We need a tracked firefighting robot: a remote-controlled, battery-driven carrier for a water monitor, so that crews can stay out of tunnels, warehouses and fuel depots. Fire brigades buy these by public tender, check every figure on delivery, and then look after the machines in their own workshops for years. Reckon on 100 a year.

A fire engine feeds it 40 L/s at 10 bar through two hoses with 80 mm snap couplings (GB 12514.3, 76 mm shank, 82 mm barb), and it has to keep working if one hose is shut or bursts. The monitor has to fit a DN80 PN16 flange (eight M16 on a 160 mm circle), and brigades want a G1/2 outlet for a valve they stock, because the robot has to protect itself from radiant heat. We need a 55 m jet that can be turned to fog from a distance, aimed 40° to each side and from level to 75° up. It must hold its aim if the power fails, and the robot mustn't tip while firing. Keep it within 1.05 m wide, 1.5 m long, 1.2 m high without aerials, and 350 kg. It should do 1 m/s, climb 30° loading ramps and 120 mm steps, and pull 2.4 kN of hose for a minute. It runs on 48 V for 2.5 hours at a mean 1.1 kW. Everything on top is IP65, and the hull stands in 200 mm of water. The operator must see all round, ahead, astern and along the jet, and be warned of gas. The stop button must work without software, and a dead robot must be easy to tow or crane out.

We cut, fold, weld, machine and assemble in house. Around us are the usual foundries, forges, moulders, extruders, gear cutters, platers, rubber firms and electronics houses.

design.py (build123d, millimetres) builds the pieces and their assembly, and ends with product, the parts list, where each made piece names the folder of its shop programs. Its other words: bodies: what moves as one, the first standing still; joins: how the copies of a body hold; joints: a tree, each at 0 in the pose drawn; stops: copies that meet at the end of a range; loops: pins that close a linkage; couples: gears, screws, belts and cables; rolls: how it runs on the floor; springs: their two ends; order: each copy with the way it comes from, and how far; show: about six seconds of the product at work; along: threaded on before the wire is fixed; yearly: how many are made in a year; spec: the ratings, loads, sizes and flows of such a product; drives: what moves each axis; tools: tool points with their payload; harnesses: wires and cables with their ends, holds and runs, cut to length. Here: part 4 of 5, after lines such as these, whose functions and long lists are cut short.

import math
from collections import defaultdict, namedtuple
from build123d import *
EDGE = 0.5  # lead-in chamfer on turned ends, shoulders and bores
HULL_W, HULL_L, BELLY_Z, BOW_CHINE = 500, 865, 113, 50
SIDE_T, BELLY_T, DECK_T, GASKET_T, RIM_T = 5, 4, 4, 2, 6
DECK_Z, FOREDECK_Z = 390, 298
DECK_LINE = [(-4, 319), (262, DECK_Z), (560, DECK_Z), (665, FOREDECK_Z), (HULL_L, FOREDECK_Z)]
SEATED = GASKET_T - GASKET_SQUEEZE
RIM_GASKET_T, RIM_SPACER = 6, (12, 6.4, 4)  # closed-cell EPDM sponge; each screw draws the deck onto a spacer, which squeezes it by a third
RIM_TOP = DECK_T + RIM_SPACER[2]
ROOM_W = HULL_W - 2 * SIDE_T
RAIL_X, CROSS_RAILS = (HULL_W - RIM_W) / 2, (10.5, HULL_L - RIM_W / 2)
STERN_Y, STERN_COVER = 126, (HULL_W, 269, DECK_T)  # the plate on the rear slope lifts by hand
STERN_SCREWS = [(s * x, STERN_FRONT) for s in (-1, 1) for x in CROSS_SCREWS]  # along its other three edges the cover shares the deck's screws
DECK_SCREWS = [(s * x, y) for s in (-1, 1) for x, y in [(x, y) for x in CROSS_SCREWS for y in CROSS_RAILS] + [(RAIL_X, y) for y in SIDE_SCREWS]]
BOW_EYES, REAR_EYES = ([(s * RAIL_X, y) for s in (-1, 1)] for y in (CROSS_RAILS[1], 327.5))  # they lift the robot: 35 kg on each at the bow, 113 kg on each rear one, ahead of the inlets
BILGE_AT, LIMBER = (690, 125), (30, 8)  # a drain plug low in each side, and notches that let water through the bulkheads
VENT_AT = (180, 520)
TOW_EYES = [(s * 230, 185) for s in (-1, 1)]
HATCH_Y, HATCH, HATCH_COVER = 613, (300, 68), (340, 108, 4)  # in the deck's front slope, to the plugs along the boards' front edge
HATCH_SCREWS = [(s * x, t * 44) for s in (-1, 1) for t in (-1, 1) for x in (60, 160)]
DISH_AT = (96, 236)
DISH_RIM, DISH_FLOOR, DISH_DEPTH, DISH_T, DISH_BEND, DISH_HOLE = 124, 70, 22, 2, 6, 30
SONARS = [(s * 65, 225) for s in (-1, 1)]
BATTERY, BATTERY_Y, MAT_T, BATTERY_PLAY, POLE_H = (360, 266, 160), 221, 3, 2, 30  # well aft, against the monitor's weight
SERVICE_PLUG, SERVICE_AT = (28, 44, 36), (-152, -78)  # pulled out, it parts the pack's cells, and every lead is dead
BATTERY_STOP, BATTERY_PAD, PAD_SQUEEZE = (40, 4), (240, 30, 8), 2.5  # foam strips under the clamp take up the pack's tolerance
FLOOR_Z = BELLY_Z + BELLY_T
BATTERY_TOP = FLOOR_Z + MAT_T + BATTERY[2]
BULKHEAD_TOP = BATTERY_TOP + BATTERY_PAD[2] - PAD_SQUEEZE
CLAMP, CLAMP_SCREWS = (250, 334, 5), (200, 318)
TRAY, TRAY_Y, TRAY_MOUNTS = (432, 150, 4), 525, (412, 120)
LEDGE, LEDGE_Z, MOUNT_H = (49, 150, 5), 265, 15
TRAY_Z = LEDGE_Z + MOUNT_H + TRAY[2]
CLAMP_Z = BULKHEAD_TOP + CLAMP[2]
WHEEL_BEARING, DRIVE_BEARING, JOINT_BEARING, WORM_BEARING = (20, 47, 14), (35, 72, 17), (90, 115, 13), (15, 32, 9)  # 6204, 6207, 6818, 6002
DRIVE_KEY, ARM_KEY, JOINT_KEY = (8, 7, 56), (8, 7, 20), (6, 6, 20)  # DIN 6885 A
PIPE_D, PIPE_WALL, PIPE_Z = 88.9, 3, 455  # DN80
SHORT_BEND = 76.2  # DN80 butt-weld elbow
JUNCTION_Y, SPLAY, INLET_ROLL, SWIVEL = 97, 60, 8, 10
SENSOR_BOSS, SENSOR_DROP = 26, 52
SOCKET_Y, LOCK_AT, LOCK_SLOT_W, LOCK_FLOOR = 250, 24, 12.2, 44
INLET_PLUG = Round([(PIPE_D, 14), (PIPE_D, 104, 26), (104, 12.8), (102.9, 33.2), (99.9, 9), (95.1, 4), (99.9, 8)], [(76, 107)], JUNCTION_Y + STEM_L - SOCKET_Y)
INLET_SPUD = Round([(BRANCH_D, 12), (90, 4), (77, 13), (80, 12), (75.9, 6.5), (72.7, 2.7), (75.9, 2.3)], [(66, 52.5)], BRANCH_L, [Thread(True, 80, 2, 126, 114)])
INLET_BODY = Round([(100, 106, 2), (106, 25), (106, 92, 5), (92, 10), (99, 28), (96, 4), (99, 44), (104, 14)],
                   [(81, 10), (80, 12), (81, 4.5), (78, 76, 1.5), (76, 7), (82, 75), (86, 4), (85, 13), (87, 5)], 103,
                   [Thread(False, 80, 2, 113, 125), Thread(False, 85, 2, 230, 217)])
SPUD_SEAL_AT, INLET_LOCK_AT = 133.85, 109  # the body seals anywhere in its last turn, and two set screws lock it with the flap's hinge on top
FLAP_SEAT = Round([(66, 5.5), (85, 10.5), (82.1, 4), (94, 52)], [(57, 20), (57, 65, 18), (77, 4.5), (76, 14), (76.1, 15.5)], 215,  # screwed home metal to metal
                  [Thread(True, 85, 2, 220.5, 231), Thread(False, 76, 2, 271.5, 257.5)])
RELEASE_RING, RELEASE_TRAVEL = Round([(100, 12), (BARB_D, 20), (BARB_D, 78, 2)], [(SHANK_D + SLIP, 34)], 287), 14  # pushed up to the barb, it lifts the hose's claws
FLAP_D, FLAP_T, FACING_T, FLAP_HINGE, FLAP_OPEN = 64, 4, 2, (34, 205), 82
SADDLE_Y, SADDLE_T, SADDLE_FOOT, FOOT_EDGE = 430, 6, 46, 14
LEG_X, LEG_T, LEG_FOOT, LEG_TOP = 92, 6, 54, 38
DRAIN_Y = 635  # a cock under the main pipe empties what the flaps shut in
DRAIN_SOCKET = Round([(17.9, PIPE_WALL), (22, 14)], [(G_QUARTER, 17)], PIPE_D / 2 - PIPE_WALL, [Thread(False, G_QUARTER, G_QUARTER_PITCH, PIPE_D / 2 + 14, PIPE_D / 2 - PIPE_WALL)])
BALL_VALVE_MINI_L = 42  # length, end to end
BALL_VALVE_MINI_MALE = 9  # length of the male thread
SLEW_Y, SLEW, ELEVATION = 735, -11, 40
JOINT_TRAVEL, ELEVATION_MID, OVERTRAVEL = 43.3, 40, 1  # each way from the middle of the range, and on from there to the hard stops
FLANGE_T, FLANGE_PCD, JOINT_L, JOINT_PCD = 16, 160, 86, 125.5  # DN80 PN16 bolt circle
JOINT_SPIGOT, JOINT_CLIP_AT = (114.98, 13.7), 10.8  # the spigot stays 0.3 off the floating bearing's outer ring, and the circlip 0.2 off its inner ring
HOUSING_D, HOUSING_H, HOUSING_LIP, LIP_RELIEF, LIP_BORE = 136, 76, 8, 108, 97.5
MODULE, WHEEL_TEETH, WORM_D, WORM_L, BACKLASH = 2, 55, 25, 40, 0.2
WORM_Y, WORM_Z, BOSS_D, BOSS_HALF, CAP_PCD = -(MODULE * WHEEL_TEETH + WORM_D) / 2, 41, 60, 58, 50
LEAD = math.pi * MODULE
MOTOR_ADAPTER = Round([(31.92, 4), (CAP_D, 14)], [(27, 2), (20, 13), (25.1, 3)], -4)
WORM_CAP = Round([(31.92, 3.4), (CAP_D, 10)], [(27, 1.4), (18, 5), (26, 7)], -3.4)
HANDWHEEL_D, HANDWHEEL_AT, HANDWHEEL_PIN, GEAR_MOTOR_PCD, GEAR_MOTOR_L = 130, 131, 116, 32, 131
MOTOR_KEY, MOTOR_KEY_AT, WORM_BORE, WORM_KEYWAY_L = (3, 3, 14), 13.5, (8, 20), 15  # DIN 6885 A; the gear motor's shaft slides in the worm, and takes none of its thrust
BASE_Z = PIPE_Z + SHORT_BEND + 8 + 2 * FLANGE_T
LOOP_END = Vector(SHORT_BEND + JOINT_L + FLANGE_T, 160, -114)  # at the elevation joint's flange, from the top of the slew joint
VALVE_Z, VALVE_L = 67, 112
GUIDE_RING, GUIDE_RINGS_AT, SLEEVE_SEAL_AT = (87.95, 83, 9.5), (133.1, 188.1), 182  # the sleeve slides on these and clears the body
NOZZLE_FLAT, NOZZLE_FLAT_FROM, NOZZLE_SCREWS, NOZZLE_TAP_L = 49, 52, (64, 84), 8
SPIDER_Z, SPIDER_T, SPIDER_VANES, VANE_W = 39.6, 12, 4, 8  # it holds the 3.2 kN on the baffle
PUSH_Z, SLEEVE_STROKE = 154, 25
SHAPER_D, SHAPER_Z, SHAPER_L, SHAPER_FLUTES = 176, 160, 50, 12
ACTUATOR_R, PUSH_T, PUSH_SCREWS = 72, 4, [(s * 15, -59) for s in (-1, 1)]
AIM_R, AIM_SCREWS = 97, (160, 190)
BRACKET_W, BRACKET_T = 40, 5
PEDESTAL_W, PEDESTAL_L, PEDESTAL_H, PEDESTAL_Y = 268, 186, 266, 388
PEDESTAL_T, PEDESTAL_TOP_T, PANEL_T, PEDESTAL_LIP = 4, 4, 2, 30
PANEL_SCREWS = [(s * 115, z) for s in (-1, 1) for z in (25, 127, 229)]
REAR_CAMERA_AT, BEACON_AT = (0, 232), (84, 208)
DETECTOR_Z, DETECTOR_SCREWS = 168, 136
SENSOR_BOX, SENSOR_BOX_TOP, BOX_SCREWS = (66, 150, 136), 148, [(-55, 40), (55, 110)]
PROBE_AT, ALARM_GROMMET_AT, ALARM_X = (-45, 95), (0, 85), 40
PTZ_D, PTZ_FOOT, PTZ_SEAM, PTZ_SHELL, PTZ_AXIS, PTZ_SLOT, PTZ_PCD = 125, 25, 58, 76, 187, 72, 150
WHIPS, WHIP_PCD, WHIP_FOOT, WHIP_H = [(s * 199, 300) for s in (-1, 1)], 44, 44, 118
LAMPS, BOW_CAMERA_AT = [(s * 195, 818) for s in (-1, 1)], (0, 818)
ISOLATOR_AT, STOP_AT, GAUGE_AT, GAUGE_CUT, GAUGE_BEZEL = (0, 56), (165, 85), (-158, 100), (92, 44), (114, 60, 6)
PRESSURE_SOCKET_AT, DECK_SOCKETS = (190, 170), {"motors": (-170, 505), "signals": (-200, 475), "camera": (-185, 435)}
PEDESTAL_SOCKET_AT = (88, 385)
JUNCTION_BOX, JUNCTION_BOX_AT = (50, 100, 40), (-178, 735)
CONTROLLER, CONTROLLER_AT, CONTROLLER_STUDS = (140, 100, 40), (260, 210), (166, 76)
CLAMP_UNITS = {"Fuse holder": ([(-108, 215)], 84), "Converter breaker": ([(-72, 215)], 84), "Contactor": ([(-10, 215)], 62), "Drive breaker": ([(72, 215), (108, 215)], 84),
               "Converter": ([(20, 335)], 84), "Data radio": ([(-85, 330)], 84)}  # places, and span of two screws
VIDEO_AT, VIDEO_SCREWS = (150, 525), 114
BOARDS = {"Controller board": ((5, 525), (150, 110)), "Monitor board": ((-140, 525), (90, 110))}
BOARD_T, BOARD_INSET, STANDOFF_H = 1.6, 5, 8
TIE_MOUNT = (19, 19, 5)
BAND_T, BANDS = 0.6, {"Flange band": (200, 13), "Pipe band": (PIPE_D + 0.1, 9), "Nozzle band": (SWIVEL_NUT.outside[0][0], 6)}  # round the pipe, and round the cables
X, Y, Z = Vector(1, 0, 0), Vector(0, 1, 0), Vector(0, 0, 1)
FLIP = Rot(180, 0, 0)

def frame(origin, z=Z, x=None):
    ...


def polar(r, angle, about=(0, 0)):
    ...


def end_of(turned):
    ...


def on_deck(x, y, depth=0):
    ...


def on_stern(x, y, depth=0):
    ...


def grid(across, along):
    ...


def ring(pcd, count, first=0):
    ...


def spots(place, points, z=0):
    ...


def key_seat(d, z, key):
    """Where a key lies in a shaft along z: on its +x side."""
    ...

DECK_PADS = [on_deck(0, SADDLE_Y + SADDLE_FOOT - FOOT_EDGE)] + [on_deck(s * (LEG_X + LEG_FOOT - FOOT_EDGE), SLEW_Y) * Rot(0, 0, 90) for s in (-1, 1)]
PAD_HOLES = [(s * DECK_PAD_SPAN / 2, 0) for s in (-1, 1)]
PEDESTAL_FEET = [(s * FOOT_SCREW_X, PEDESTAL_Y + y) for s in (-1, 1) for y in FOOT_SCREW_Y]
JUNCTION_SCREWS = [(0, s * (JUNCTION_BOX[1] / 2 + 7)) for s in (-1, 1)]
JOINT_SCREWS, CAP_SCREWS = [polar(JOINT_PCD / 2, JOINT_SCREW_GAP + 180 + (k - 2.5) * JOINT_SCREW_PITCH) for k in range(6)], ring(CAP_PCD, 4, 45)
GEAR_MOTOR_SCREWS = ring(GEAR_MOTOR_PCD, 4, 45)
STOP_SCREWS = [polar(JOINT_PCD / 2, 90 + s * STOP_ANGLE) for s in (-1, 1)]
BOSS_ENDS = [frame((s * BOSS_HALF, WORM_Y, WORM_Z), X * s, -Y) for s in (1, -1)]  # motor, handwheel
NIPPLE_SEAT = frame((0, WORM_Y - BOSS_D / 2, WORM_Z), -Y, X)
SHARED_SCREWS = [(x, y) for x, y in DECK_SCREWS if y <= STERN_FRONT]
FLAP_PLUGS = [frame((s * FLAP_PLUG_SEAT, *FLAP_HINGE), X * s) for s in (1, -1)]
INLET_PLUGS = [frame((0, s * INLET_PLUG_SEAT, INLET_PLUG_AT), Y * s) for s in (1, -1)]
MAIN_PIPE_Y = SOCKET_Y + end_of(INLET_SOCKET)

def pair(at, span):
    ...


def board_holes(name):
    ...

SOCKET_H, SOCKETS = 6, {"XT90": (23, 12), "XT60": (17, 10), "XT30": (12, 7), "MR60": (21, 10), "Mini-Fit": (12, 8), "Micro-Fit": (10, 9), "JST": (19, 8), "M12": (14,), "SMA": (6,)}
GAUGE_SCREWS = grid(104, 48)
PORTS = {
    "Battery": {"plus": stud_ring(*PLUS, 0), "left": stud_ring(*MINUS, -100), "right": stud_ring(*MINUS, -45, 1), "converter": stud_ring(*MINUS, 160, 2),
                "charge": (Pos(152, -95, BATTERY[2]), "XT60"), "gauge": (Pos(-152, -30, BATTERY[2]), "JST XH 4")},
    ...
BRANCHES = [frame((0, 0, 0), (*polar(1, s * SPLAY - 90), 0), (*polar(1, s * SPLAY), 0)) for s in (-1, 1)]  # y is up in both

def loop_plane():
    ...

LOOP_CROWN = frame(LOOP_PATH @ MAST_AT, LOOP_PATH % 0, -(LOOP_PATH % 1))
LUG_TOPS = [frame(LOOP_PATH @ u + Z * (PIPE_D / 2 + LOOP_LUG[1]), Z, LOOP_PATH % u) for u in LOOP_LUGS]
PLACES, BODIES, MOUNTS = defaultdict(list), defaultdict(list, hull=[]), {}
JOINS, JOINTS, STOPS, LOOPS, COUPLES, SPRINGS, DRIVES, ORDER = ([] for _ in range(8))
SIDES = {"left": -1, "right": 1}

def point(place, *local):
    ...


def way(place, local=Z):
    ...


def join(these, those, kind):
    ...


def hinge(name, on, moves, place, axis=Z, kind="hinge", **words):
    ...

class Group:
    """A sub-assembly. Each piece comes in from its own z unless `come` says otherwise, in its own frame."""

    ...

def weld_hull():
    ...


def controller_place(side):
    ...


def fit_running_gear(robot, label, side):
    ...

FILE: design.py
def fit_electrics(robot):
    for side in SIDES.values():
        at = controller_place(side)
        robot.one("Motor controller", at, [Z * 50, -Y * side * 260])
        robot.each("Locknut M6", spots(at, grid(*CONTROLLER_STUDS), 5), Z * 50)
    robot.hull_unit("Charge socket", frame((DISH_AT[0], DISH_DEPTH - EDGE, DISH_AT[1]), -Y, X), DISH_HOLE, DISH_T, nut=[Z * 30, X * 70])
    for x, z in SONARS:
        robot.hull_unit("Sonar", frame((x, HULL_L, z), Y), 30, BELLY_T)
    robot.tie_mounts("Belly-1", sonars=Pos(0, 700, FLOOR_Z) * Rot(0, 0, 90))
    join(robot.one("Battery mat", Pos(0, BATTERY_Y, FLOOR_Z), Z * 300), "Belly-1", "glue")
    robot.tie_mounts("Hull side-2", **{name: frame((ROOM_W / 2, y, z), -X, Y) for name, y, z in (("tow_aft", 110, 280), ("tow_middle", 240, 300), ("tow_fore", 370, 320))})
    robot.unit([("Battery", "hull"), ("Service plug", "hull", Pos(*SERVICE_AT, BATTERY[2]))], Pos(0, BATTERY_Y, BATTERY_TOP - BATTERY[2]), Z * 300)
    lid = Group("battery clamp")
    clamp = lid.one("Battery clamp", Pos(0, BATTERY_Y, BULKHEAD_TOP))
    join(lid.each("Battery pad", [Pos(*at, BULKHEAD_TOP) * FLIP for at in pair((0, BATTERY_Y), BATTERY[1] - BATTERY_PAD[1])]), clamp, "glue")
    robot.take(lid, Z * 130)
    robot.tie_mounts(clamp, supply_left=Pos(-75, 130, CLAMP_Z), supply_middle=Pos(25, 130, CLAMP_Z), coil=Pos(100, 350, CLAMP_Z) * Rot(0, 0, 90))
    robot.screws("Button screw M5x10", spots(Pos(0, BATTERY_Y, CLAMP_Z), grid(*CLAMP_SCREWS)))
    for piece, (places, span) in CLAMP_UNITS.items():
        robot.each(piece, spots(Pos(), places, CLAMP_Z), Z * 130)
        robot.screws("Button screw M4x8", spots(Pos(), [ear for at in places for ear in pair(at, span)], CLAMP_Z + 4))

    tray = Group("electronics tray")
    tray.tie_mounts(tray.one("Tray", Pos(0, TRAY_Y, TRAY_Z)), left=Pos(-130, 460, TRAY_Z), right=Pos(120, 460, TRAY_Z))
    tray.one("Video unit", Pos(*VIDEO_AT, TRAY_Z))
    tray.screws("Button screw M4x8", spots(Pos(), pair(VIDEO_AT, VIDEO_SCREWS), TRAY_Z + 4))
    for piece, (at, _) in BOARDS.items():
        tray.each("Standoff", spots(Pos(*at), board_holes(piece), TRAY_Z))
        tray.one(piece, Pos(*at, TRAY_Z + STANDOFF_H))
        tray.screws("Button screw M3x6", spots(Pos(*at), board_holes(piece), TRAY_Z + STANDOFF_H + BOARD_T))
    robot.each("Rubber mount", spots(Pos(0, TRAY_Y), grid(*TRAY_MOUNTS), LEDGE_Z), Z * 140)
    robot.take(tray, Z * 140)
    robot.screws("Button screw M4x8", spots(Pos(0, TRAY_Y), grid(*TRAY_MOUNTS), TRAY_Z))


def build_stern_cover():
    cover, gauge = Group("stern cover"), on_stern(*GAUGE_AT, -SEATED)
    cover.one("Stern cover", on_deck(0, STERN_Y, -SEATED))
    for head, back, at in (("Isolator", "Isolator block", ISOLATOR_AT), ("Stop button", "Stop contacts", STOP_AT)):
        cover.one(head, cover.sealed("M22", on_stern(*at)))
        cover.one(back, on_stern(*at), -Z * 20)
    cover.one("Gauge gasket", on_stern(*GAUGE_AT))
    cover.one("Charge gauge", gauge)
    cover.screws("Button screw M3x12", spots(gauge, GAUGE_SCREWS, GAUGE_BEZEL[2]))
    cover.hull_unit("Deck socket", on_stern(*PRESSURE_SOCKET_AT), 16, STERN_COVER[2])
    return cover


def fit_deck(robot):
    plate, deck = Group("deck weldment"), Group("deck")
    sheet = plate.one("Deck", Pos())
    join(plate.each("Deck pad", [at * Pos(0, 0, -DECK_T) * FLIP for at in DECK_PADS]), sheet, "weld")
    deck.take(plate, Z * 40)
    ties = {"stern": (160, 245, 90), "waist": (140, 400, 90), "video": (0, 520, 0), "lamps": (-10, 740, 90), "bow": (40, 710, 90), "pressure": (-20, 493, 0), "lamp left": (-100, 812, 0), "lamp right": (100, 812, 0)}
    deck.tie_mounts(sheet, **{name: on_deck(x, y, DECK_T) * Rot(0, 0, turn) * FLIP for name, (x, y, turn) in ties.items()})
    whips = [on_deck(*at, -SEATED) for at in WHIPS]
    for piece, places, thread in (("Head lamp", LAMPS, 16), ("Bow camera", [BOW_CAMERA_AT], 16), ("Deck socket", DECK_SOCKETS.values(), 16), ("Pedestal socket", [PEDESTAL_SOCKET_AT], 22), ("Vent valve", [VENT_AT], 30)):
        for at in places:
            deck.hull_unit(piece, on_deck(*at), thread, DECK_T)
    deck.each("Whip gasket", [on_deck(*at) for at in WHIPS])
    deck.each("Whip base", whips)
    deck.screws("Button screw M4x10", [at for whip in whips for at in spots(whip, ring(WHIP_PCD, 4, 45), 4)])
    deck.one("Junction box", on_deck(*JUNCTION_BOX_AT))
    deck.screws("Button screw M4x8", spots(on_deck(*JUNCTION_BOX_AT), JUNCTION_SCREWS, 4))
    strips = robot.each("Side gasket", [Pos(s * RAIL_X, 0) for s in (-1, 1)])
    join(strips, ["Side rail-1", "Side rail-2"], "glue")
    for n, strip in enumerate(robot.each("Cross gasket", [on_deck(0, y, RIM_TOP - RIM_GASKET_T) for y in CROSS_RAILS]), 1):
        join([f"Cross rail-{n}", *strips], strip, "glue")  # cold-vulcanised into one endless frame
    slopes = [[(x, y) for x, y in DECK_SCREWS if aft < y < fore] for (aft, _), (fore, _) in zip(DECK_LINE, DECK_LINE[1:])]
    for screws in slopes:
        robot.each("Rim spacer", [on_deck(*at, RIM_TOP) for at in screws])
    robot.take(deck, Z * 150)
    for screws in slopes[1:]:
        robot.screws("Button screw M6x16", [on_deck(*at) for at in screws])
    join(robot.one("Stern gasket", on_deck(0, STERN_Y)), sheet, "glue")
    robot.take(build_stern_cover(), Z * 100, on_deck(0, STERN_Y))
    robot.screws("Button screw M6x20", [on_stern(*at) for at in SHARED_SCREWS])
    robot.screws("Button screw M4x10", [on_stern(*at) for at in STERN_SCREWS])
    hatch = on_deck(0, HATCH_Y, -SEATED)
    join(robot.one("Hatch gasket", on_deck(0, HATCH_Y)), sheet, "glue")
    robot.one("Hatch cover", hatch)
    robot.screws("Button screw M4x10", spots(hatch, HATCH_SCREWS, HATCH_COVER[2]))
    robot.each("Eye bolt M8", [on_deck(*at) * Rot(0, 0, 90) for at in BOW_EYES], Z * 14)


def weld_pipework():
    pipe, riser = Group("pipework"), PIPE_Z + SHORT_BEND
    main = pipe.one("Main pipe", frame((0, MAIN_PIPE_Y, PIPE_Z), Y, Z))
    socket = pipe.one("Inlet socket", frame((0, SOCKET_Y, PIPE_Z), Y, Z), -Z * 40)
    bend = pipe.one("Short elbow", frame((0, SLEW_Y - SHORT_BEND, PIPE_Z), Y, Z))
    flange = pipe.one("Pipe flange", Pos(0, SLEW_Y, riser))
    join([socket, bend, pipe.one("Pipe saddle", Pos(0, SADDLE_Y, DECK_Z), -Z * 60)], main, "weld")  # TIG, purged
    legs = [pipe.one("Monitor leg", Pos(s * LEG_X, SLEW_Y, FOREDECK_Z) * Rot(0, 0, -90 * s), -Z * 40) for s in (-1, 1)]
    web = pipe.one("Leg web", frame((0, SLEW_Y, FOREDECK_Z), -Y, X), -Y * 250)
    join([bend, web, *legs], flange, "weld")
    join(legs, web, "weld")
    join(pipe.one("Drain socket", DRAIN), main, "weld")
    return pipe


def build_worm_joint(group, name, at, sleeve, fixed, moving, sense):
    """Builds housing, bearings, worm and motor round a sleeve. `sense` is -1 where the joint's axis runs against the water."""
    rotor, keyed = f"{name} worm", at * Rot(0, 0, -90)
    group.one("O-ring 94x2", at * Pos(0, 0, 72), -Z * 90, moving)
    case = Group(f"{name} housing", fixed)
    housing = case.one("Gear housing", at)
    case.bearing("Thrust bearing", at * Pos(0, 0, 55), -Z * 85, (None, moving), (housing, fixed))  # 10 bar pushes it against the lip with 6.1 kN
    group.take(case, -Z * 95, at)
    join(group.one("Joint key", keyed * key_seat(JOINT_BEARING[0], WORM_Z, JOINT_KEY), [Z * 4, -X * 70], moving), sleeve, "press")
    wheel = group.one("Worm wheel", keyed * Pos(0, 0, WORM_Z), -Z * 70, moving)
    group.bearing("Joint bearing", at * Pos(0, 0, 14), -Z * 45, (None, moving), (None, fixed))
    join(group.one("Circlip", at * Pos(0, 0, JOINT_CLIP_AT), -Z * 30, moving), sleeve, "snap")
    for z in (0, -6):
        group.one("O-ring 82x3", at * Pos(0, 0, z), -Z * 20, moving)
    group.screws("Cap screw M6x12", spots(at, STOP_SCREWS, HOUSING_H), fixed)  # their heads stop the lug
    group.one("Grease nipple", at * NIPPLE_SEAT, body=fixed)

    axis = at * frame((0, WORM_Y, WORM_Z), X, -Y)
    worm = group.one("Worm", axis, -Z * 130, rotor, lead=LEAD, at=point(axis))
    motor_end, hand_end = (at * end for end in BOSS_ENDS)
    for end in (motor_end, hand_end):
        group.bearing("Worm bearing", end * Pos(0, 0, MOTOR_ADAPTER.start - WORM_BEARING[2]), Z * 100, (worm, rotor), (None, fixed))
    group.one("Worm shim", hand_end * Pos(0, 0, MOTOR_ADAPTER.start), Z * 90, fixed)
    cap = group.one("Worm cap", hand_end, Z * 90, fixed)
    join(group.one("Worm seal", hand_end * Pos(0, 0, 3), Z * 85, fixed), cap, "press")
    group.screws("Cap screw M4x16", spots(hand_end, CAP_SCREWS, end_of(WORM_CAP)), fixed)
    handwheel = group.one("Handwheel", hand_end * Pos(0, 0, HANDWHEEL_AT - BOSS_HALF), Z * 32, rotor)
    pin = group.one("Spring pin", axis * frame((-13, 0, -HANDWHEEL_PIN), X), Z * 30, rotor)
    join([worm, handwheel], pin, "press")

    drive, face = Group(f"{name} motor", fixed), motor_end * Pos(0, 0, end_of(MOTOR_ADAPTER))
    motor = drive.unit([("Gear motor", fixed), ("Gear motor shaft", rotor)], face * FLIP)
    join(drive.one("Motor key", face * FLIP * key_seat(WORM_BORE[0], MOTOR_KEY_AT, MOTOR_KEY), Z * 25, rotor), motor[1], "press")
    drive.one("Motor adapter", motor_end, -Z * 40)
    drive.screws("Cap screw M4x16", spots(motor_end * FLIP, GEAR_MOTOR_SCREWS, -5))
    group.take(drive, Z * 25, motor_end)
    group.screws("Cap screw M4x20", spots(face, CAP_SCREWS), fixed)

    hinge(rotor, fixed, rotor, axis)
    COUPLES.append({"follows": rotor, "drive": name, "ratio": -sense * WHEEL_TEETH, "between": [worm, wheel]})
    # 4.5 N m at 66 rpm through 55:1 at 30%; the bridge limits the current to 3.3 A, and the worm locks itself
    DRIVES.append({"joint": name, "by": motor, "rated": 74, "peak": 87, "speed": 7.2})


SLEW_JOINT = Pos(0, SLEW_Y, BASE_Z)
TURRET = SLEW_JOINT * Rot(0, 0, SLEW) * Pos(0, 0, JOINT_L)
LOOP = TURRET * loop_plane().location
MAST = LOOP * LOOP_CROWN
TRUNNION = Vector(0, LOOP_END.Y, LOOP_END.Z)
ELEVATION_JOINT = TURRET * frame(LOOP_END - X * FLANGE_T, -X, Y - Z)
AIM = Vector(0, *polar(1, ELEVATION))
NOZZLE = TURRET * frame(TRUNNION + AIM * SHORT_BEND, AIM, -X)
AIM_CAMERA = NOZZLE * Pos(0, AIM_R + 20, sum(AIM_SCREWS) / 2)
JUNCTION = Pos(0, JUNCTION_Y, PIPE_Z) * Rot(0, INLET_ROLL, 0)
DRAIN = frame((0, DRAIN_Y, PIPE_Z), -Z, X)
PEDESTAL = Pos(0, PEDESTAL_Y, DECK_Z)
PTZ = PEDESTAL * Pos(0, 0, PEDESTAL_H)
REAR_PANEL = PEDESTAL * frame((0, -PEDESTAL_L / 2, 0), -Y, X)
RIGHT_WALL = PEDESTAL * Pos(PEDESTAL_W / 2, 0, 0)

DETECTOR = PEDESTAL * frame((-PEDESTAL_W / 2, 0, DETECTOR_Z), -X, -Y)


def place_of(name):
    piece, _, number = name.rpartition("-")
    return PLACES[piece][int(number) - 1]


def start_sleeve(group, at, lug_angle):
    sleeve = group.one("Joint sleeve", at * Rot(0, 0, -90))
    join(group.one("Stop lug", at * Rot(0, 0, 90 + lug_angle) * Pos(0, 0, HOUSING_H + EDGE), X * 30), sleeve, "weld")
    return sleeve


def build_nozzle():
    nozzle, core = Group("nozzle", "barrel"), Group("baffle stem", "barrel")
    core.one("Spider", NOZZLE * Pos(0, 0, SPIDER_Z))
    core.one("Baffle stem", NOZZLE)
    core.one("Locknut M10", NOZZLE * Pos(0, 0, SPIDER_Z) * FLIP)
    body = nozzle.one("Nozzle body", NOZZLE)
    nozzle.take(core, -Z * 210, NOZZLE)
    nozzle.one("Nozzle gasket", NOZZLE * Pos(0, 0, SPIDER_Z - GASKET_T), -Z * 30)
    nozzle.one("Baffle", NOZZLE)
    nozzle.one("O-ring 82x3", NOZZLE * Pos(0, 0, SLEEVE_SEAL_AT))
    join([nozzle.one("Guide ring", NOZZLE * Pos(0, 0, z), Z * 100) for z in GUIDE_RINGS_AT], body, "snap")
    actuator = nozzle.unit([("Pattern actuator", "barrel"), ("Actuator rod", "sleeve")], NOZZLE, -Y * 30)
    nozzle.screws("Button screw M5x10", [NOZZLE * frame((0, -NOZZLE_FLAT - 4, z), -Y) for z in NOZZLE_SCREWS])
    slider = Group("pattern sleeve", "sleeve")
    sleeve = slider.one("Pattern sleeve", NOZZLE)
    slider.one("Push plate", NOZZLE * Pos(0, 0, PUSH_Z), -Z * 20)
    slider.screws("Button screw M4x10", [NOZZLE * Pos(*at, PUSH_Z - PUSH_T) * FLIP for at in PUSH_SCREWS])
    nozzle.take(slider, Z * 100, NOZZLE)
    nozzle.screws("Cap screw M5x12", [NOZZLE * Pos(0, -ACTUATOR_R, PUSH_Z)], "sleeve")
    join(nozzle.one("Shaper", NOZZLE * Pos(0, 0, SHAPER_Z), Z * 60, "sleeve"), sleeve, "glue")
    sight = Group("aiming camera", "barrel")
    sight.one("Camera bracket", NOZZLE)
    sight.one("Aiming camera", AIM_CAMERA, Y * 20)
    sight.screws("Button screw M4x10", [NOZZLE * frame((0, AIM_R - BRACKET_T, z), -Y) for z in AIM_SCREWS])
    nozzle.take(sight, Y * 40, NOZZLE)
    nozzle.screws("Button screw M5x10", [NOZZLE * frame((0, NOZZLE_FLAT + BRACKET_T, z), Y) for z in NOZZLE_SCREWS])
    hinge("pattern", "barrel", "sleeve", NOZZLE * Pos(0, 0, SHAPER_Z), kind="slide", range=[0, SLEEVE_STROKE])
    DRIVES.append({"joint": "pattern", "by": actuator, "rated": 500, "peak": 750, "speed": 4})
    return nozzle


def build_monitor():
    hinge("slew", "hull", "turret", SLEW_JOINT * Pos(0, 0, WORM_Z), range=[-JOINT_TRAVEL - SLEW, JOINT_TRAVEL - SLEW])
    hinge("elevation", "turret", "barrel", ELEVATION_JOINT * Pos(0, 0, WORM_Z), -Z, range=[ELEVATION_MID + s * JOINT_TRAVEL - ELEVATION for s in (-1, 1)])
    loop, bend = Group("loop weldment", "turret"), Group("barrel weldment", "barrel")
    run = [start_sleeve(loop, SLEW_JOINT, SLEW), loop.one("Loop pipe", LOOP), loop.one("Joint flange", ELEVATION_JOINT)]
    join(run[1:], run[:-1], "weld")
    join(loop.one("Spray nipple", MAST), run[1], "weld")
    outlet = [start_sleeve(bend, ELEVATION_JOINT, ELEVATION_MID - ELEVATION), bend.one("Short elbow", TURRET * frame(TRUNNION + X * SHORT_BEND, -X, AIM))]
    union = Group("nozzle union", "barrel")
    outlet.append(union.one("Nozzle spud", NOZZLE))
    union.one("Swivel nut", NOZZLE, -Z * 45)
    bend.take(union, Z * 40, NOZZLE)
    join(outlet[1:], outlet[:-1], "weld")

    monitor, barrel = Group("monitor"), Group("elevation joint")
    monitor.take(loop, Z * 40)
    build_worm_joint(monitor, "slew", SLEW_JOINT, run[0], "hull", "turret", 1)
    monitor.one("Monitor base", SLEW_JOINT, -Z * 30)
    monitor.screws("Cap screw M6x20", [SLEW_JOINT * Pos(*at, 7 - FLANGE_T) * FLIP for at in JOINT_SCREWS])
    monitor.one("O-ring 91x3", SLEW_JOINT * Pos(0, 0, -20.5), -Z * 20)
    barrel.take(bend, Z * 40)
    build_worm_joint(barrel, "elevation", ELEVATION_JOINT, outlet[0], "turret", "barrel", -1)
    monitor.take(barrel, [-X * 26, Y * 300], TURRET)
    monitor.screws("Cap screw M6x20", [ELEVATION_JOINT * Pos(*at, -11) * FLIP for at in JOINT_SCREWS], "turret")
    monitor.take(build_nozzle(), Z * 40, NOZZLE)
    monitor.one("Spray valve", MAST * Pos(0, 0, VALVE_Z), body="turret")
    for piece in ("Spray body", "Spray cap"):
        monitor.one(piece, MAST * Pos(0, 0, VALVE_Z + VALVE_L), body="turret")
    for band, place, on, body in (("Flange band", SLEW_JOINT * Pos(0, 0, -FLANGE_T / 2) * Rot(0, 0, 155), "Monitor base-1", "hull"),
                                  ("Nozzle band", NOZZLE * Pos(0, 0, 35), "Swivel nut-1", "barrel")):
        join(monitor.one(band, place, body=body, in_place="tied"), on, "tie")
    return monitor


def build_inlets():
    weldment, inlets = Group("junction weldment", "inlets"), Group("inlets", "inlets")
    plug = JUNCTION * frame((0, SOCKET_Y - JUNCTION_Y, 0), Y, Z)
    casting = weldment.one("Y junction", JUNCTION)
    join([weldment.one("Inlet plug", plug)] + weldment.each("Inlet spud", [JUNCTION * at for at in BRANCHES]), casting, "weld")
    inlets.take(weldment, Z * 40)
    seal = inlets.one("O-ring 95x3", plug * Pos(0, 0, end_of(INLET_PLUG) - 10))
    for label, branch in zip(SIDES, BRANCHES):
        at, flap, seat = JUNCTION * branch, f"{label} flap", FLAP_SEAT.start
        pivot = at * frame((0, *FLAP_HINGE), X)
        clapper = Group(flap, flap)
        disc = clapper.one("Check flap", at * Pos(0, 0, seat - FACING_T))
        join(clapper.one("Flap knuckle", pivot), disc, "weld")
        join(clapper.one("Flap facing", at * Pos(0, 0, seat)), disc, "glue")
        inlets.one("O-ring 72x2", at * Pos(0, 0, SPUD_SEAL_AT))
        inlets.one("Inlet body", at)
        inlets.each("Set screw M5x12", [at * frame((s * (INLET_SPUD.outside[2][0] / 2 + 12), 0, INLET_LOCK_AT), X * s) for s in (1, -1)], Z * 20)
        inlets.each("Screw plug", [at * port for port in INLET_PLUGS], Z * 20)
        inlets.take(clapper, Z * 50, at)
        inlets.one("Flap pin", pivot, Z * 80)
        inlets.each("Set screw M5x6", [at * plug for plug in FLAP_PLUGS], Z * 20)
        coupling, release = Group(f"{label} coupling", "inlets"), f"{label} release ring"
        tube = coupling.one("Hose coupling", at)
        slider = coupling.one("Release ring", at, -Z * 80, release)
        adapter = coupling.one("Flap seat", at, -Z * 40)
        coupling.one("O-ring 82x3", at * Pos(0, 0, end_of(INLET_BODY) - 2), -Z * 30)
        inlets.take(coupling, Z * 40, at)
        hinge(release, "inlets", release, at * Pos(0, 0, RELEASE_RING.start), kind="slide", range=[0, RELEASE_TRAVEL], holds_by="hand")
        STOPS.extend({"joint": release, "at": end, "between": [slider, stop]} for end, stop in ((0, adapter), (RELEASE_TRAVEL, tube)))
        hinge(flap, "inlets", flap, pivot, range=[0, FLAP_OPEN], holds_by="load")
    hinge("inlet swivel", "hull", "inlets", plug * Pos(0, 0, LOCK_AT), range=[-SWIVEL - INLET_ROLL, SWIVEL - INLET_ROLL], holds_by=[seal, "Inlet socket-1"])
    return inlets


def fit_upper_works(robot):
    tower = Group("pedestal")
    top = tower.one("Pedestal top", PTZ)
    join([tower.one("Pedestal left", PEDESTAL * Rot(0, 0, 180) * Pos(PEDESTAL_W / 2, 0, 0), -Z * 20), tower.one("Pedestal right", RIGHT_WALL, -Z * 20)], top, "weld")
    tower.tie_mounts("Pedestal right-1", pedestal=RIGHT_WALL * frame((-PEDESTAL_T, 20, 165), -X, Z))
    robot.take(tower, Z * 300)
    robot.screws("Button screw M4x8", [on_deck(*at, -PEDESTAL_T) for at in PEDESTAL_FEET])
    robot.one("Gas detector", DETECTOR)
    robot.screws("Button screw M4x10", spots(DETECTOR, [(s * DETECTOR_SCREWS / 2, 0) for s in (-1, 1)], 6))
    robot.panel_unit("Climate probe", RIGHT_WALL * frame((0, *PROBE_AT), X), 16, PEDESTAL_T, Z * 15)
    join(robot.one("Grommet", RIGHT_WALL * frame((0, *ALARM_GROMMET_AT), X)), "Pedestal right-1", "snap")
    box, alarm = Group("sensor box"), RIGHT_WALL * Pos(ALARM_X, 0, SENSOR_BOX_TOP)
    box.one("Sensor box", RIGHT_WALL)
    box.unit([("Alarm body", "hull"), ("Alarm lens", "hull")], alarm)
    box.one("Panel nut M16", alarm * Pos(0, 0, -PANEL_T) * FLIP)
    robot.each("Box standoff", [RIGHT_WALL * frame((0, *at), X) for at in BOX_SCREWS], Z * 10)
    robot.take(box, X * 70)
    robot.screws("Button screw M4x8", [RIGHT_WALL * frame((SENSOR_BOX[0], *at), X) for at in BOX_SCREWS])

    _, base, fork, head = robot.unit([("Camera foot", "hull"), ("Camera base", "hull"), ("Camera fork", "camera fork"), ("Camera head", "camera head", Pos(0, 0, PTZ_AXIS))], PTZ)
    robot.screws("Button screw M4x10", spots(PTZ, ring(PTZ_PCD, 4, 45), 6))
    hinge("camera pan", "hull", "camera fork", PTZ * Pos(0, 0, PTZ_SEAM))
    hinge("camera tilt", "camera fork", "camera head", PTZ * Pos(0, 0, PTZ_AXIS), X, range=[-90, 90])
    DRIVES.append({"joint": "camera pan", "by": [base, fork], "rated": 0.8, "peak": 1, "speed": 60})
    DRIVES.append({"joint": "camera tilt", "by": [fork, head], "rated": 0.5, "peak": 0.7, "speed": 40})

    rear, front = Group("rear panel"), PEDESTAL * frame((0, PEDESTAL_L / 2, 0), Y, -X)
    rear.one("Rear panel", REAR_PANEL)
    rear.panel_unit("Rear camera", REAR_PANEL * Pos(*REAR_CAMERA_AT, PANEL_T), 16, PANEL_T)
    rear.panel_unit("Status lamp", REAR_PANEL * Pos(*BEACON_AT, PANEL_T), 22, PANEL_T)
    robot.take(rear, [-Y * 30, Z * 15, -Y * 30, Z * 285])
    robot.one("Front panel", front, [Z * 5, Y * 300])
    for at in (REAR_PANEL, front):
        robot.screws("Button screw M4x8", spots(at, PANEL_SCREWS, PANEL_T))


def build_robot():
    robot = Group("robot")
    robot.take(weld_hull(), Z * 40)
    robot.each("Eye bolt M8", [frame((x, 0, z), -Y, X) for x, z in TOW_EYES])
    for label, side in SIDES.items():
        robot.one("Screw plug", robot.sealed("G1/4", frame((side * HULL_W / 2, *BILGE_AT), X * side)), Z * 15)
        fit_running_gear(robot, label, side)
    fit_electrics(robot)
    fit_deck(robot)
    water = Group("water line")
    water.take(weld_pipework(), Z * 40)
    ball = DRAIN * frame((0, 0, end_of(DRAIN_SOCKET) - BALL_VALVE_MINI_MALE + BALL_VALVE_MINI_L / 2), X, Z)
    cock = water.unit([("Drain cock", "hull"), ("Drain handle", "drain handle", Rot(0, 0, -90))], ball, X * 40)  # shut
    hinge("drain", "hull", "drain handle", ball, range=[0, 90], holds_by=cock)
    join(water.one("Pipe band", frame((0, 610, PIPE_Z), Y, Z), in_place="tied"), "Main pipe-1", "tie")
    water.take(build_monitor(), Z * 200)
    for x, y in ring(FLANGE_PCD, 8, 22.5):  # the two over the elbow take a ring spanner
        water.one("Hex bolt M16x30", SLEW_JOINT * Pos(x, y, -2 * FLANGE_T) * FLIP * Rot(0, 0, 30), Z * 30.5)
    robot.take(water, Z * 300)
    for at, s in zip(spots(DECK_PADS[0], PAD_HOLES, SADDLE_T), (-1, 1)):
        robot.one("Cap screw M8x20", at, [Z * 22, X * s * 40])
    robot.screws("Cap screw M8x20", [at for pad in DECK_PADS[1:] for at in spots(pad, PAD_HOLES, LEG_T)])
    fit_upper_works(robot)
    robot.each("Eye bolt M8", [on_deck(*at) * Rot(0, 0, 90) for at in REAR_EYES], Z * 14)  # after the sensor box, which slides in over the right one's place
    robot.take(build_inlets(), -Y * 150)
    for piece, drop in (("Sensor seal", 0), ("Pressure sensor", SEATED)):
        robot.one(piece, JUNCTION * Pos(0, 0, -SENSOR_DROP - drop) * FLIP, [Z * 9.4, -X * 150], "inlets")
    robot.one("Lock pin", Pos(0, SOCKET_Y + LOCK_AT, PIPE_Z), [Z * 19, -Y * 100])
    robot.each("Lock screw", [frame((0, SOCKET_Y + LOCK_AT, PIPE_Z), X * s) for s in (-1, 1)], Z * 20)
    for piece, at in zip(("Data whip", "Video whip"), WHIPS):
        robot.one(piece, on_deck(*at, -SEATED - WHIP_H))
    ORDER.extend(robot.steps)


build_robot()


# 48 V, 54 A, and 102 A for a minute: battery, 125 A back-up fuse, 80 A breaker in the isolator; from there the converter (10 A breaker),
#   and through the contactor both motor controllers (24 A each, 40 A breakers). Every breaker resets without opening the hull.
#   Each controller feeds its motor, reads its encoder, and takes its orders over CAN; without 24 V on its enable wire its bridge is off.
# 12 V, 7 A: converter to controller board, fused there for head lamps (4 A), pedestal (4 A), video (3 A), sonars (0.5 A), and radio and coils (2 A).
#   The board makes 3.3 V for its processor and for the inclinometer beside it, by which the drives are stopped short of overturning.
# 24 V, 2.2 A: converter to controller board (3 A fuse), through its brake relay and the stop button to both brakes and both enable wires.
#   The stop button has two contacts. One drops the contactor and the brake relay, the other breaks the brakes' feed itself, so either alone
#   closes the brakes and shuts the bridges, with no software and nothing fed back. The contactor's mirror contact is read before each start.
#   At rest the relay lays the brakes on two spare pins of the charging socket: 24 V from the fire engine frees a dead robot for towing.
# 24 V, 6.5 A: converter to monitor board, whose three H-bridges drive slew, elevation and pattern, and whose switch opens the spray valve.
#   It makes 5 V for the pressure sensor and both absolute encoders, which keep the aim without power and under the handwheels.
#   Each encoder has an RS-422 transceiver; its clock, data and supply are twisted pairs in a screen of their own, which ends on the plugs' shells.
#   The stop button holds its processor in reset, which shuts the bridges.
# The stern cover's leads let it stand upright on its front edge. Those of the deck let it be propped up 120 mm, and unplugged in sight.

HARNESSES = []
CORE_COLOURS = ["brown", "blue", "green", "yellow", "grey", "pink", "white", "red", "black", "violet", "orange", "green"]
SIGNALS = ("CAN", "VIDEO", "ENC", "HALL", "TX", "RX", "SONAR", "PRESSURE", "RUN", "ENABLE", "MIRROR")
CAMERA_NETS, MAIN_VIDEO_NETS = "+12V_CAMERA GND VIDEO", "VIDEO_TOP VIDEO_TOP_SCREEN"
ENCODER_AMPS = 0.3
SSI_NETS = "ENC{0}_CLOCK_P ENC{0}_CLOCK_N ENC{0}_DATA_P ENC{0}_DATA_N".format
PEDESTAL_NETS = {"pan-tilt": "+12V_TOP GND CANH CANL", "gas": "+12V_TOP GND CANH CANL", "probe": "+12V_TOP GND CANH CANL", "lamp": "+12V_TOP STATUS", "alarm": "+12V_TOP ALARM"}
HEADERS = {  # plug, place and turn on the board, and the net on each pin
    "Controller board": {
        "supply": ("XT30", (-6, -44, 0), "GND +12V"), "monitor": ("JST XH 4", (-66, -4, 90), "CANH CANL GND RUN"), "left": ("JST XH 4", (-58, -46, 0), "CANH CANL GND ENABLE"),
        "right": ("JST XH 4", (52, -46, 0), "CANH CANL GND ENABLE"), "stop": ("Micro-Fit 2x2", (35, -46, 0), "+12V_CORE COIL +24V_RELEASE +24V_BRAKE"), "coil": ("JST XH 3", (16, -46, 0), "COIL COIL_LOW MIRROR"),
        "radio": ("JST PH 4", (-36, -46, 0), "+12V_CORE GND TX RX"), "video": ("Micro-Fit 2x2", (48, 42, 0), "+12V_VIDEO GND CANH CANL"),
        "sonars": ("JST XH 6", (2, 46, 0), "+12V_SONAR GND SONAR1 +12V_SONAR GND SONAR2"), "lamps": ("Micro-Fit 2x2", (-40, 42, 0), "+12V_LAMP LAMP +12V_LAMP LAMP"),
        "pedestal": ("Micro-Fit 2x8", (62, -10, 90), " ".join(PEDESTAL_NETS.values())),
        "brake supply": ("Mini-Fit 2x1", (-30, -28, 0), "+24V GND"), "tow": ("JST XH 2", (45, -33, 0), "+24V_TOW GND"),
        "left brake": ("Micro-Fit 2x1", (-62, -30, 0), "+24V_BRAKE GND"), "right brake": ("Micro-Fit 2x1", (62, -30, 0), "+24V_BRAKE GND")},
    "Monitor board": {
        "supply": ("Mini-Fit 2x1", (22, -44, 0), "+24V GND"), "controller": ("JST XH 4", (38, -4, 90), "CANH CANL GND RUN"), "pressure": ("JST PH 3", (-2, -47, 0), "+5V GND PRESSURE"),
        "motors": ("Micro-Fit 2x2", (16, 44, 0), "SLEW_A SLEW_B ELEV_A ELEV_B"),
        "signals": ("Micro-Fit 2x7", (-28, 44, 0), f"+5V {SSI_NETS(1)} +24V_VALVE SLEEVE_A GND {SSI_NETS(2)} VALVE SLEEVE_B")},
}


def port(name, which="lead"):
    local, plug = PORTS[name.rpartition("-")[0]][which]
    at = place_of(name) * local * Pos(0, 0, SOCKET_H * (plug.split()[0] in SOCKETS))
    return {"on": name, "by": plug, "at": point(at), "out": way(at), "row": way(at, X)}


def header(board, which):
    return {"board": f"{board} board-1", "ref": f"J{list(HEADERS[f'{board} board']).index(which) + 1}"}


def labelled(end):
    return {**end, "keyed": "a coloured label"}


def nets_of(board, which):
    return HEADERS[f"{board} board"][which][2]


def mount(name, bundle):
    place = place_of(MOUNTS[name])
    return {"tie": MOUNTS[name], "at": point(place, 0, 0, TIE_MOUNT[2] + bundle / 2), "along": way(place, X)}


def banded(piece, n=1):
    place = PLACES[piece][n - 1]
    return {"by": f"{piece}-{n}", "at": point(place, sum(BANDS[piece]) / 2 + BAND_T, 0), "along": way(place)}


def lugged(n, bundle):
    top = LOOP * LUG_TOPS[n]
    return {"tie": "Loop pipe-1", "at": point(top, 0, 0, bundle / 2), "along": way(top, X)}


def breakout(at, along):
    return {"at": list(at), "along": list(along)}


class Harness:
    """Ends and holds by name. Wires and cores take each end's pins in turn."""

    def __init__(self, name, after="@electronics tray", **nodes):
        self.pins = defaultdict(int)
        self.entry = {"name": name, "after": after, "ends": {k: v for k, v in nodes.items() if "along" not in v}, "holds": {k: v for k, v in nodes.items() if "along" in v},
                      "runs": [], "wires": [], "cables": []}
        if any(end.get("by") == "lead" for end in nodes.values()):  # a unit's lead is threaded through first, and then gets its plug
            for end in self.entry["ends"].values():
                end["fitted_in_place"] = end.get("by") != "lead"
        HARNESSES.append(self.entry)

    def run(self, *via, **words):
        self.entry["runs"].append({"via": [list(v) if isinstance(v, tuple) else v for v in via], **words})
        return self

    def cores(self, a, b, nets, amps):
        for net, colour in zip(nets.split(), CORE_COLOURS * 2):
            for end in (a, b):
                self.pins[end] = 1 if self.entry["ends"][end].get("by") == "ring M6" else self.pins[end] + 1
            load = 0.02 if net.startswith(SIGNALS) else min(amps, ENCODER_AMPS) if "+5V" in nets and net in ("+5V", "GND") else amps
            yield [net, str(self.pins[a]), str(self.pins[b]), "red" if net[0] == "+" else "black" if net == "GND" else colour, load]

    def wires(self, nets, size, amps, a="a", b="b"):
        self.entry["wires"] += [[net, f"{a}.{p}", f"{b}.{q}", f"{size} {colour}", load] for net, p, q, colour, load in self.cores(a, b, nets, amps)]
        return self

    def cable(self, nets, kind, amps, a="a", b="b"):
        self.entry["cables"].append({"kind": f"{len(nets.split())}x{kind}", "from": a, "to": b, "cores": list(self.cores(a, b, nets, amps))})
        return self

    def coax(self):
        self.entry["cables"].append({"kind": "RG316 coax", "d": 2.5, "from": "a", "to": "b", "amps": 0.2})

    def video_coax(self, b):
        self.entry["cables"].append({"kind": "RG179 coax, 75 ohm", "d": 2.5, "from": "a", "to": b, "cores": list(self.cores("a", b, MAIN_VIDEO_NETS, 0))})
        return self


def wire_power():
    main, branch, light = "25 mm2 silicone", "AWG8 silicone", "AWG14 silicone"
    Harness("Battery lead", a=port("Battery-1", "plus"), b=port("Fuse holder-1", "in")).run("a", 50, "b").wires("+48V_BATTERY", main, 54)
    Harness("Isolator feed", a=port("Fuse holder-1", "out"), b=port("Isolator block-1", "in")).run("a", 355, (-100, 100, 315), (-135, 38, 280), (-100, 32, 230), (-65, 38, 280), "b").wires("+48V_FUSED", main, 54)
    Harness("Isolator return", a=port("Contactor-1", "in"), b=port("Isolator block-1", "out")).run("a", 315, (40, 140, 330), (110, 110, 315), (105, 55, 308), "b").wires("+48V", main, 54)
    Harness("Converter link", a=port("Contactor-1", "converter"), b=port("Converter breaker-1", "in")).run("a", 41, "b").wires("+48V", light, 6)
    feed = Harness("Converter feed", a=port("Converter-1", "in"), b=port("Converter breaker-1", "out"), minus=port("Battery-1", "converter"))
    feed.run("a", 165, (20, 300, 365), "b").run("a", 140, (85, 305, 365), "minus").wires("GND", light, 6, b="minus").wires("+48V_CONVERTER", light, 6)
    for n, (label, side) in enumerate(SIDES.items(), 1):
        controller = f"Motor controller-{n}"
        Harness(f"Drive link {label}", a=port("Contactor-1", label), b=port(f"Drive breaker-{n}", "far in" if side > 0 else "in")).run("a", 110 if side > 0 else 54, "b").wires("+48V_DRIVE", branch, 24)
        holds = {"fork": breakout((185, 165, 325), (-0.6, 0.8, 0))} if side > 0 else {"tie": mount("supply_left", 12), "fork": mount("supply_middle", 12)}
        supply = Harness(f"Supply {label}", a=port(controller, "supply"), b=port(f"Drive breaker-{n}", "out"), minus=port("Battery-1", label), **holds)
        rise, plus, minus = (160, 93, 120) if side > 0 else (255, 82, 220)
        supply.run("a", rise, (side * 220, 135, 245), (side * 205, 135, 305), *(["tie", 105] if side < 0 else []), "fork", cover="braid").run("fork", plus, "b").run("fork", minus, "minus")
        supply.wires("GND", branch, 24, b="minus").wires(f"+48V_{label.upper()}", branch, 24)
        Harness(f"Phases {label}", controller, a=port(f"Drive motor-{n}"), b=port(controller, "phases")).run("a", 205, "b").wires("U V W", "AWG12 silicone", 24)
        Harness(f"Encoder {label}", controller, a=port(f"Drive encoder-{n}"), b=port(controller, "encoder")).run("a", 165, "b").cable("+5V GND ENC_A ENC_B ENC_Z ENC_ANGLE", "0.14 screened cable", 0.1)
        bus = Harness(f"Bus {label}", a=port(controller, "bus"), tie=mount(label, 9), b=labelled(header("Controller", label)), brake=port(f"Drive brake-{n}"), feed=header("Controller", f"{label} brake"))
        bus.run("brake", 240 + 5 * side, (side * 185, 450, 262), (side * 195, 425, 285), (side * 175, 452, 300), "tie").run("tie", 115 - 5 * side, (side * 85, 475, 335), "feed")
        bus.cable(nets_of("Controller", f"{label} brake"), "0.5 cable", 1.1, "brake", "feed")
        bus.run("a", 280, (side * 222, 400, 280), (side * 190, 450, 305), "tie", 115, (side * 70, 468, 325), "b").cable(nets_of("Controller", label), "0.25 twisted cable", 0.02)
    charge = Harness("Charging", a=port("Charge socket-1"), b=port("Battery-1", "charge"), tow=header("Controller", "tow"), **{name: mount(f"tow_{name}", 4) for name in ("aft", "middle", "fore")})
    charge.run("a", 210, (130, 68, 250), (160, 80, 295), (158, 112, 328), "b").wires("GND +CHARGE", "2.5 mm2 silicone", 20)
    charge.run("a", 205, (170, 62, 240), (230, 70, 270), "aft", 140, "middle", 140, "fore", 265, (150, 430, 345), "tow").wires(nets_of("Controller", "tow"), "AWG22", 2.2, b="tow")
    Harness("Brake supply", a=port("Converter-1", "brakes"), b=header("Controller", "brake supply")).run("a", 200, (10, 425, 368), "b").wires(nets_of("Controller", "brake supply"), "AWG16 silicone", 2.2)
    Harness("Gauge", a=port("Charge gauge-1"), b=labelled(port("Battery-1", "gauge"))).run("a", 335, (-160, 60, 265), (-200, 70, 265), (-200, 175, 335), "b").cable("+12V GND CANH CANL", "0.14 twisted cable", 0.05)
    Harness("12 V", a=port("Converter-1", "12 V"), b=header("Controller", "supply")).run("a", 170, (3, 420, 360), "b").wires("GND +12V", "AWG16 silicone", 7)
    Harness("24 V", a=port("Converter-1", "24 V"), b=header("Monitor", "supply")).run("a", 200, (-70, 415, 362), "b").wires("+24V GND", "AWG16 silicone", 6.5)


def wire_hull():
    Harness("Board link", a=header("Controller", "monitor"), b=header("Monitor", "controller")).run("a", 75, (-81, 525, 325), "b", cover="twisted").wires(nets_of("Monitor", "controller"), "AWG24", 0.02)
    coil = Harness("Coil", a=port("Contactor-1", "coil"), tie=mount("coil", 4), b=header("Controller", "coil"))
    coil.run("a", 175, (85, 285, 300), "tie", 175, (60, 455, 320), "b").wires(nets_of("Controller", "coil"), "AWG22", 0.35)
    Harness("Radio", a=port("Data radio-1", "data"), b=header("Controller", "radio")).run("a", 180, (-52, 410, 342), "b").wires(nets_of("Controller", "radio"), "AWG24", 0.3)
    Harness("Video supply", a=port("Video unit-1", "supply"), b=header("Controller", "video")).run("a", 115, (90, 550, 345), "b").wires(nets_of("Controller", "video"), "AWG22", 1.8)
    Harness("Data aerial", a=port("Whip base-1"), b=port("Data radio-1", "aerial")).run("a", 285, (-205, 330, 320), (-200, 400, 300), (-150, 390, 300), (-155, 345, 303), "b").coax()
    Harness("Video aerial", a=port("Whip base-2"), b=port("Video unit-1", "aerial")).run("a", 290, (195, 330, 315), (170, 400, 235), (175, 435, 295), "b").coax()

    stern = Harness("Rear deck", stop=port("Stop contacts-1"), socket=port("Deck socket-4"), stern=mount("stern", 8), waist=mount("waist", 8), across=mount("pressure", 3),
                    a=labelled(header("Controller", "stop")), b=header("Monitor", "pressure"))
    stern.run("stop", 220, (205, 150, 320), (200, 195, 335), "stern", 160, "waist", 240, (130, 480, 372), (70, 520, 365), "a", cover="tape").run("socket", 140, (175, 195, 325), "stern").run("waist", 230, (100, 485, 370), "across", 240, (-95, 520, 368), (-155, 515, 358), "b")
    stern.wires(nets_of("Controller", "stop"), "AWG20", 2.2, "stop", "a").wires(nets_of("Monitor", "pressure"), "AWG24", 0.02, "socket")
    sonars = Harness("Sonars", a=header("Controller", "sonars"), tie=mount("sonars", 8), left=port("Sonar-1"), right=port("Sonar-2")).run("a", 285, (12, 600, 318), (5, 630, 200), "tie")
    lamps = Harness("Head lamps", a=header("Controller", "lamps"), tie=mount("lamps", 9), left=port("Head lamp-1"), right=port("Head lamp-2"), **{f"by_{label}": mount(f"lamp {label}", 5) for label in SIDES})
    lamps.run("a", 230, (-35, 595, 328), (-30, 655, 265), "tie")
    for n, (label, side) in enumerate(SIDES.items(), 1):
        sonars.run("tie", 190, label).cable(f"+12V_SONAR GND SONAR{n}", "0.25 cable", 0.05, b=label)
        lamps.run("tie", 150, f"by_{label}", 125, (side * 170, 818, 258), label).cable("+12V_LAMP LAMP", "0.5 cable", 1.4, b=label)
    bow = Harness("Bow camera", a=port("Bow camera-1"), tie=mount("bow", 4), b=labelled(port("Video unit-1", "bow")))
    bow.run("a", 155, (20, 790, 250), "tie", 250, (60, 650, 275), (140, 578, 340), "b").cable("+12V GND VIDEO", "0.14 screened cable", 0.2)

    Harness("Motor socket", a=port("Deck socket-1"), b=labelled(header("Monitor", "motors"))).run("a", 215, (-135, 510, 325), (-85, 545, 340), "b", cover="twisted").wires(nets_of("Monitor", "motors"), "AWG20", 2.8)
    Harness("Signal socket", a=port("Deck socket-2"), b=header("Monitor", "signals")).run("a", 225, (-212, 495, 320), (-200, 570, 350), "b", cover="twisted").wires(nets_of("Monitor", "signals"), "AWG24", 0.5)
    video = Harness("Camera socket", a=port("Deck socket-3"), tie=mount("video", 4), b=labelled(port("Video unit-1", "nozzle")))
    video.run("a", 235, (-140, 470, 345), "tie", 260, (85, 545, 350), (130, 540, 362), "b").cable(CAMERA_NETS, "0.14 screened cable", 0.2)
    tower = Harness("Pedestal socket", a=port("Pedestal socket-1"), b=header("Controller", "pedestal"), video=labelled(port("Video unit-1", "pedestal")))
    tower.run("a", 240, (90, 415, 318), (85, 490, 358), "b", cover="twisted").run("a", 220, (125, 400, 320), (160, 455, 345), "video")
    tower.wires(nets_of("Controller", "pedestal"), "AWG22", 1.5).video_coax("video").cable(CAMERA_NETS, "0.14 screened cable", 0.5, b="video")


def wire_pedestal():
    units = {"pan-tilt": "Camera foot-1", "gas": "Gas detector-1", "probe": "Climate probe-1", "lamp": "Status lamp-1", "alarm": "Alarm body-1", "rear": "Rear camera-1"}
    loom = Harness("Pedestal", "Grommet-1", a=port("Pedestal socket-1", "plug"), tie=mount("pedestal", 11), **{name: labelled(port(unit, "plug")) for name, unit in units.items()})
    loom.entry["ends"]["alarm"]["after"] = "Alarm body-1"
    loom.run("a", 105, "tie", 180, (80, 410, 590), (25, 395, 570), "pan-tilt", cover="sleeve").run("tie", 265, (80, 430, 600), (-20, 420, 560), "gas", cover="sleeve")
    loom.run("tie", 135, (100, 385, 605), "lamp").run("tie", 190, (60, 375, 622), "rear").run("a", 125, (70, 375, 505), (58, 350, 490), "probe")
    loom.run("a", 130, (100, 388, 494), (134, 388, 475), (160, 388, 476), "alarm")
    for name, nets in PEDESTAL_NETS.items():
        if "CANH" in nets:
            loom.cable(nets, "0.25 twisted cable", 1.5 if name == "pan-tilt" else 0.2, b=name)
        else:
            loom.wires(nets, "AWG22", 0.2, b=name)
    loom.video_coax("pan-tilt").cable(CAMERA_NETS, "0.14 screened cable", 0.5, b="rear")  # apart from the servos' ground


def wire_outside():
    """Silicone cables in stainless ties; those on the monitor, which face the fire, run in glass-fibre sleeve."""
    last, box = "Lock pin-1", {name: labelled(port("Junction box-1", name)) for name in PORTS["Junction box"]}
    motor = "{0}_A {0}_A {0}_B {0}_B +5V GND {1}".format
    hybrid = "0.25 white silicone hybrid robot cable, the encoder's three twisted pairs screened from the motor's cores"
    sensor = Harness("Pressure sensor", last, a=port("Pressure sensor-1"), b=port("Deck socket-4", "pressure"))
    sensor.run("a", 435, (70, 70, 365), (140, 20, 335), (215, 70, 355), (205, 125, 440), "b").cable(nets_of("Monitor", "pressure"), "0.34 white silicone cable", 0.02)
    angled = {name: {**box[name], "exit": [0, 0, 1]} for name in ("motors", "signals", "video")}  # so that the trunks stay inside the hull's width
    trunk = Harness("Motor trunk", last, a=port("Deck socket-1", "motors"), b=angled["motors"])
    trunk.run("a", 340, (-185, 560, 490), (-220, 680, 430), "b").cable(nets_of("Monitor", "motors"), "0.75 white silicone cable", 2.8)
    trunk = Harness("Signal trunk", last, a=port("Deck socket-2", "signals"), b=angled["signals"])
    trunk.run("a", 405, (-210, 540, 500), (-228, 700, 445), "b").cable(nets_of("Monitor", "signals"), "0.25 white screened silicone cable, twisted pairs", 0.5)
    trunk = Harness("Video trunk", last, a=port("Deck socket-3", "camera"), b=angled["video"])
    trunk.run("a", 500, (-180, 520, 515), (-220, 725, 460), "b").cable(CAMERA_NETS, "0.25 white screened silicone cable", 0.2)
    slew = Harness("Slew motor", last, a=box["slew"], tie=banded("Pipe band"), b=port("Gear motor-1"))
    slew.run("a", 280, (-130, 670, 475), (-30, 655, 505), "tie", 375, (50, 560, 520), (220, 590, 550), "b", cover="white sleeve").cable(motor("SLEW", SSI_NETS(1)), hybrid, 1.4)

    wraps = {name: lugged(n, 9) for n, name in enumerate(("top", "side", "low"), 1)}
    turret = Harness("Turret", last, a=box["elevation"], port=box["valve"], base=banded("Flange band"), crown=lugged(0, 13), b=port("Gear motor-2"), valve=port("Spray valve-1"), **wraps)
    turret.run("a", 210, "base", 315, (-80, 790, 700), "crown", 160, "top", 130, "side", 95, "low", 305, point(TURRET, 215, 290, -175), "b", cover="sleeve")
    turret.run("port", 230, "base", cover="sleeve").run("crown", 225, point(TURRET, 60, -70, 215), "valve", cover="sleeve")
    turret.cable(motor("ELEV", SSI_NETS(2)), hybrid, 1.4).cable("+24V_VALVE VALVE", "0.34 black silicone robot cable", 0.35, "port", "valve")
    sight = Harness("Aiming camera", last, a=box["camera"], tie=banded("Nozzle band"), b=port("Aiming camera-1"))
    sight.run("a", 570, (-165, 865, 420), (-70, 910, 520), "tie", 185, point(NOZZLE, 45, 65, 95), "b", cover="white sleeve").cable(CAMERA_NETS, "0.25 white screened silicone robot cable", 0.2)
    sleeve = Harness("Pattern actuator", last, a=box["sleeve"], b=port("Pattern actuator-1"))
    sleeve.run("a", 490, (-180, 830, 490), (-70, 920, 480), "b", cover="white sleeve").cable("SLEEVE_A SLEEVE_B", "0.34 white silicone robot cable", 0.5)


wire_power()
wire_hull()
wire_pedestal()
wire_outside()

# ======== Pieces

RED, BLACK_PAINT, ANODISED = "#c8161e paint", "black paint", "#1c1c1e anodised"
STAINLESS, PLATE, SHEET, SHAFT = "stainless steel 304", "structural steel S355", "mild steel S235", "alloy steel 42CrMo4"

ALLOY, ALLOY_SHEET, CAST_ALLOY, BRONZE, EPDM = "aluminium 6061-T6", "aluminium 5052-H32", "aluminium A356", "phosphor bronze", "rubber EPDM"
SHEAR_MODULUS = 79300  # spring steel, N/mm2


def thread(male, d, pitch, start, end):
    return {"male": male, "d": d, "pitch": pitch, "from": list(start), "to": list(end)}
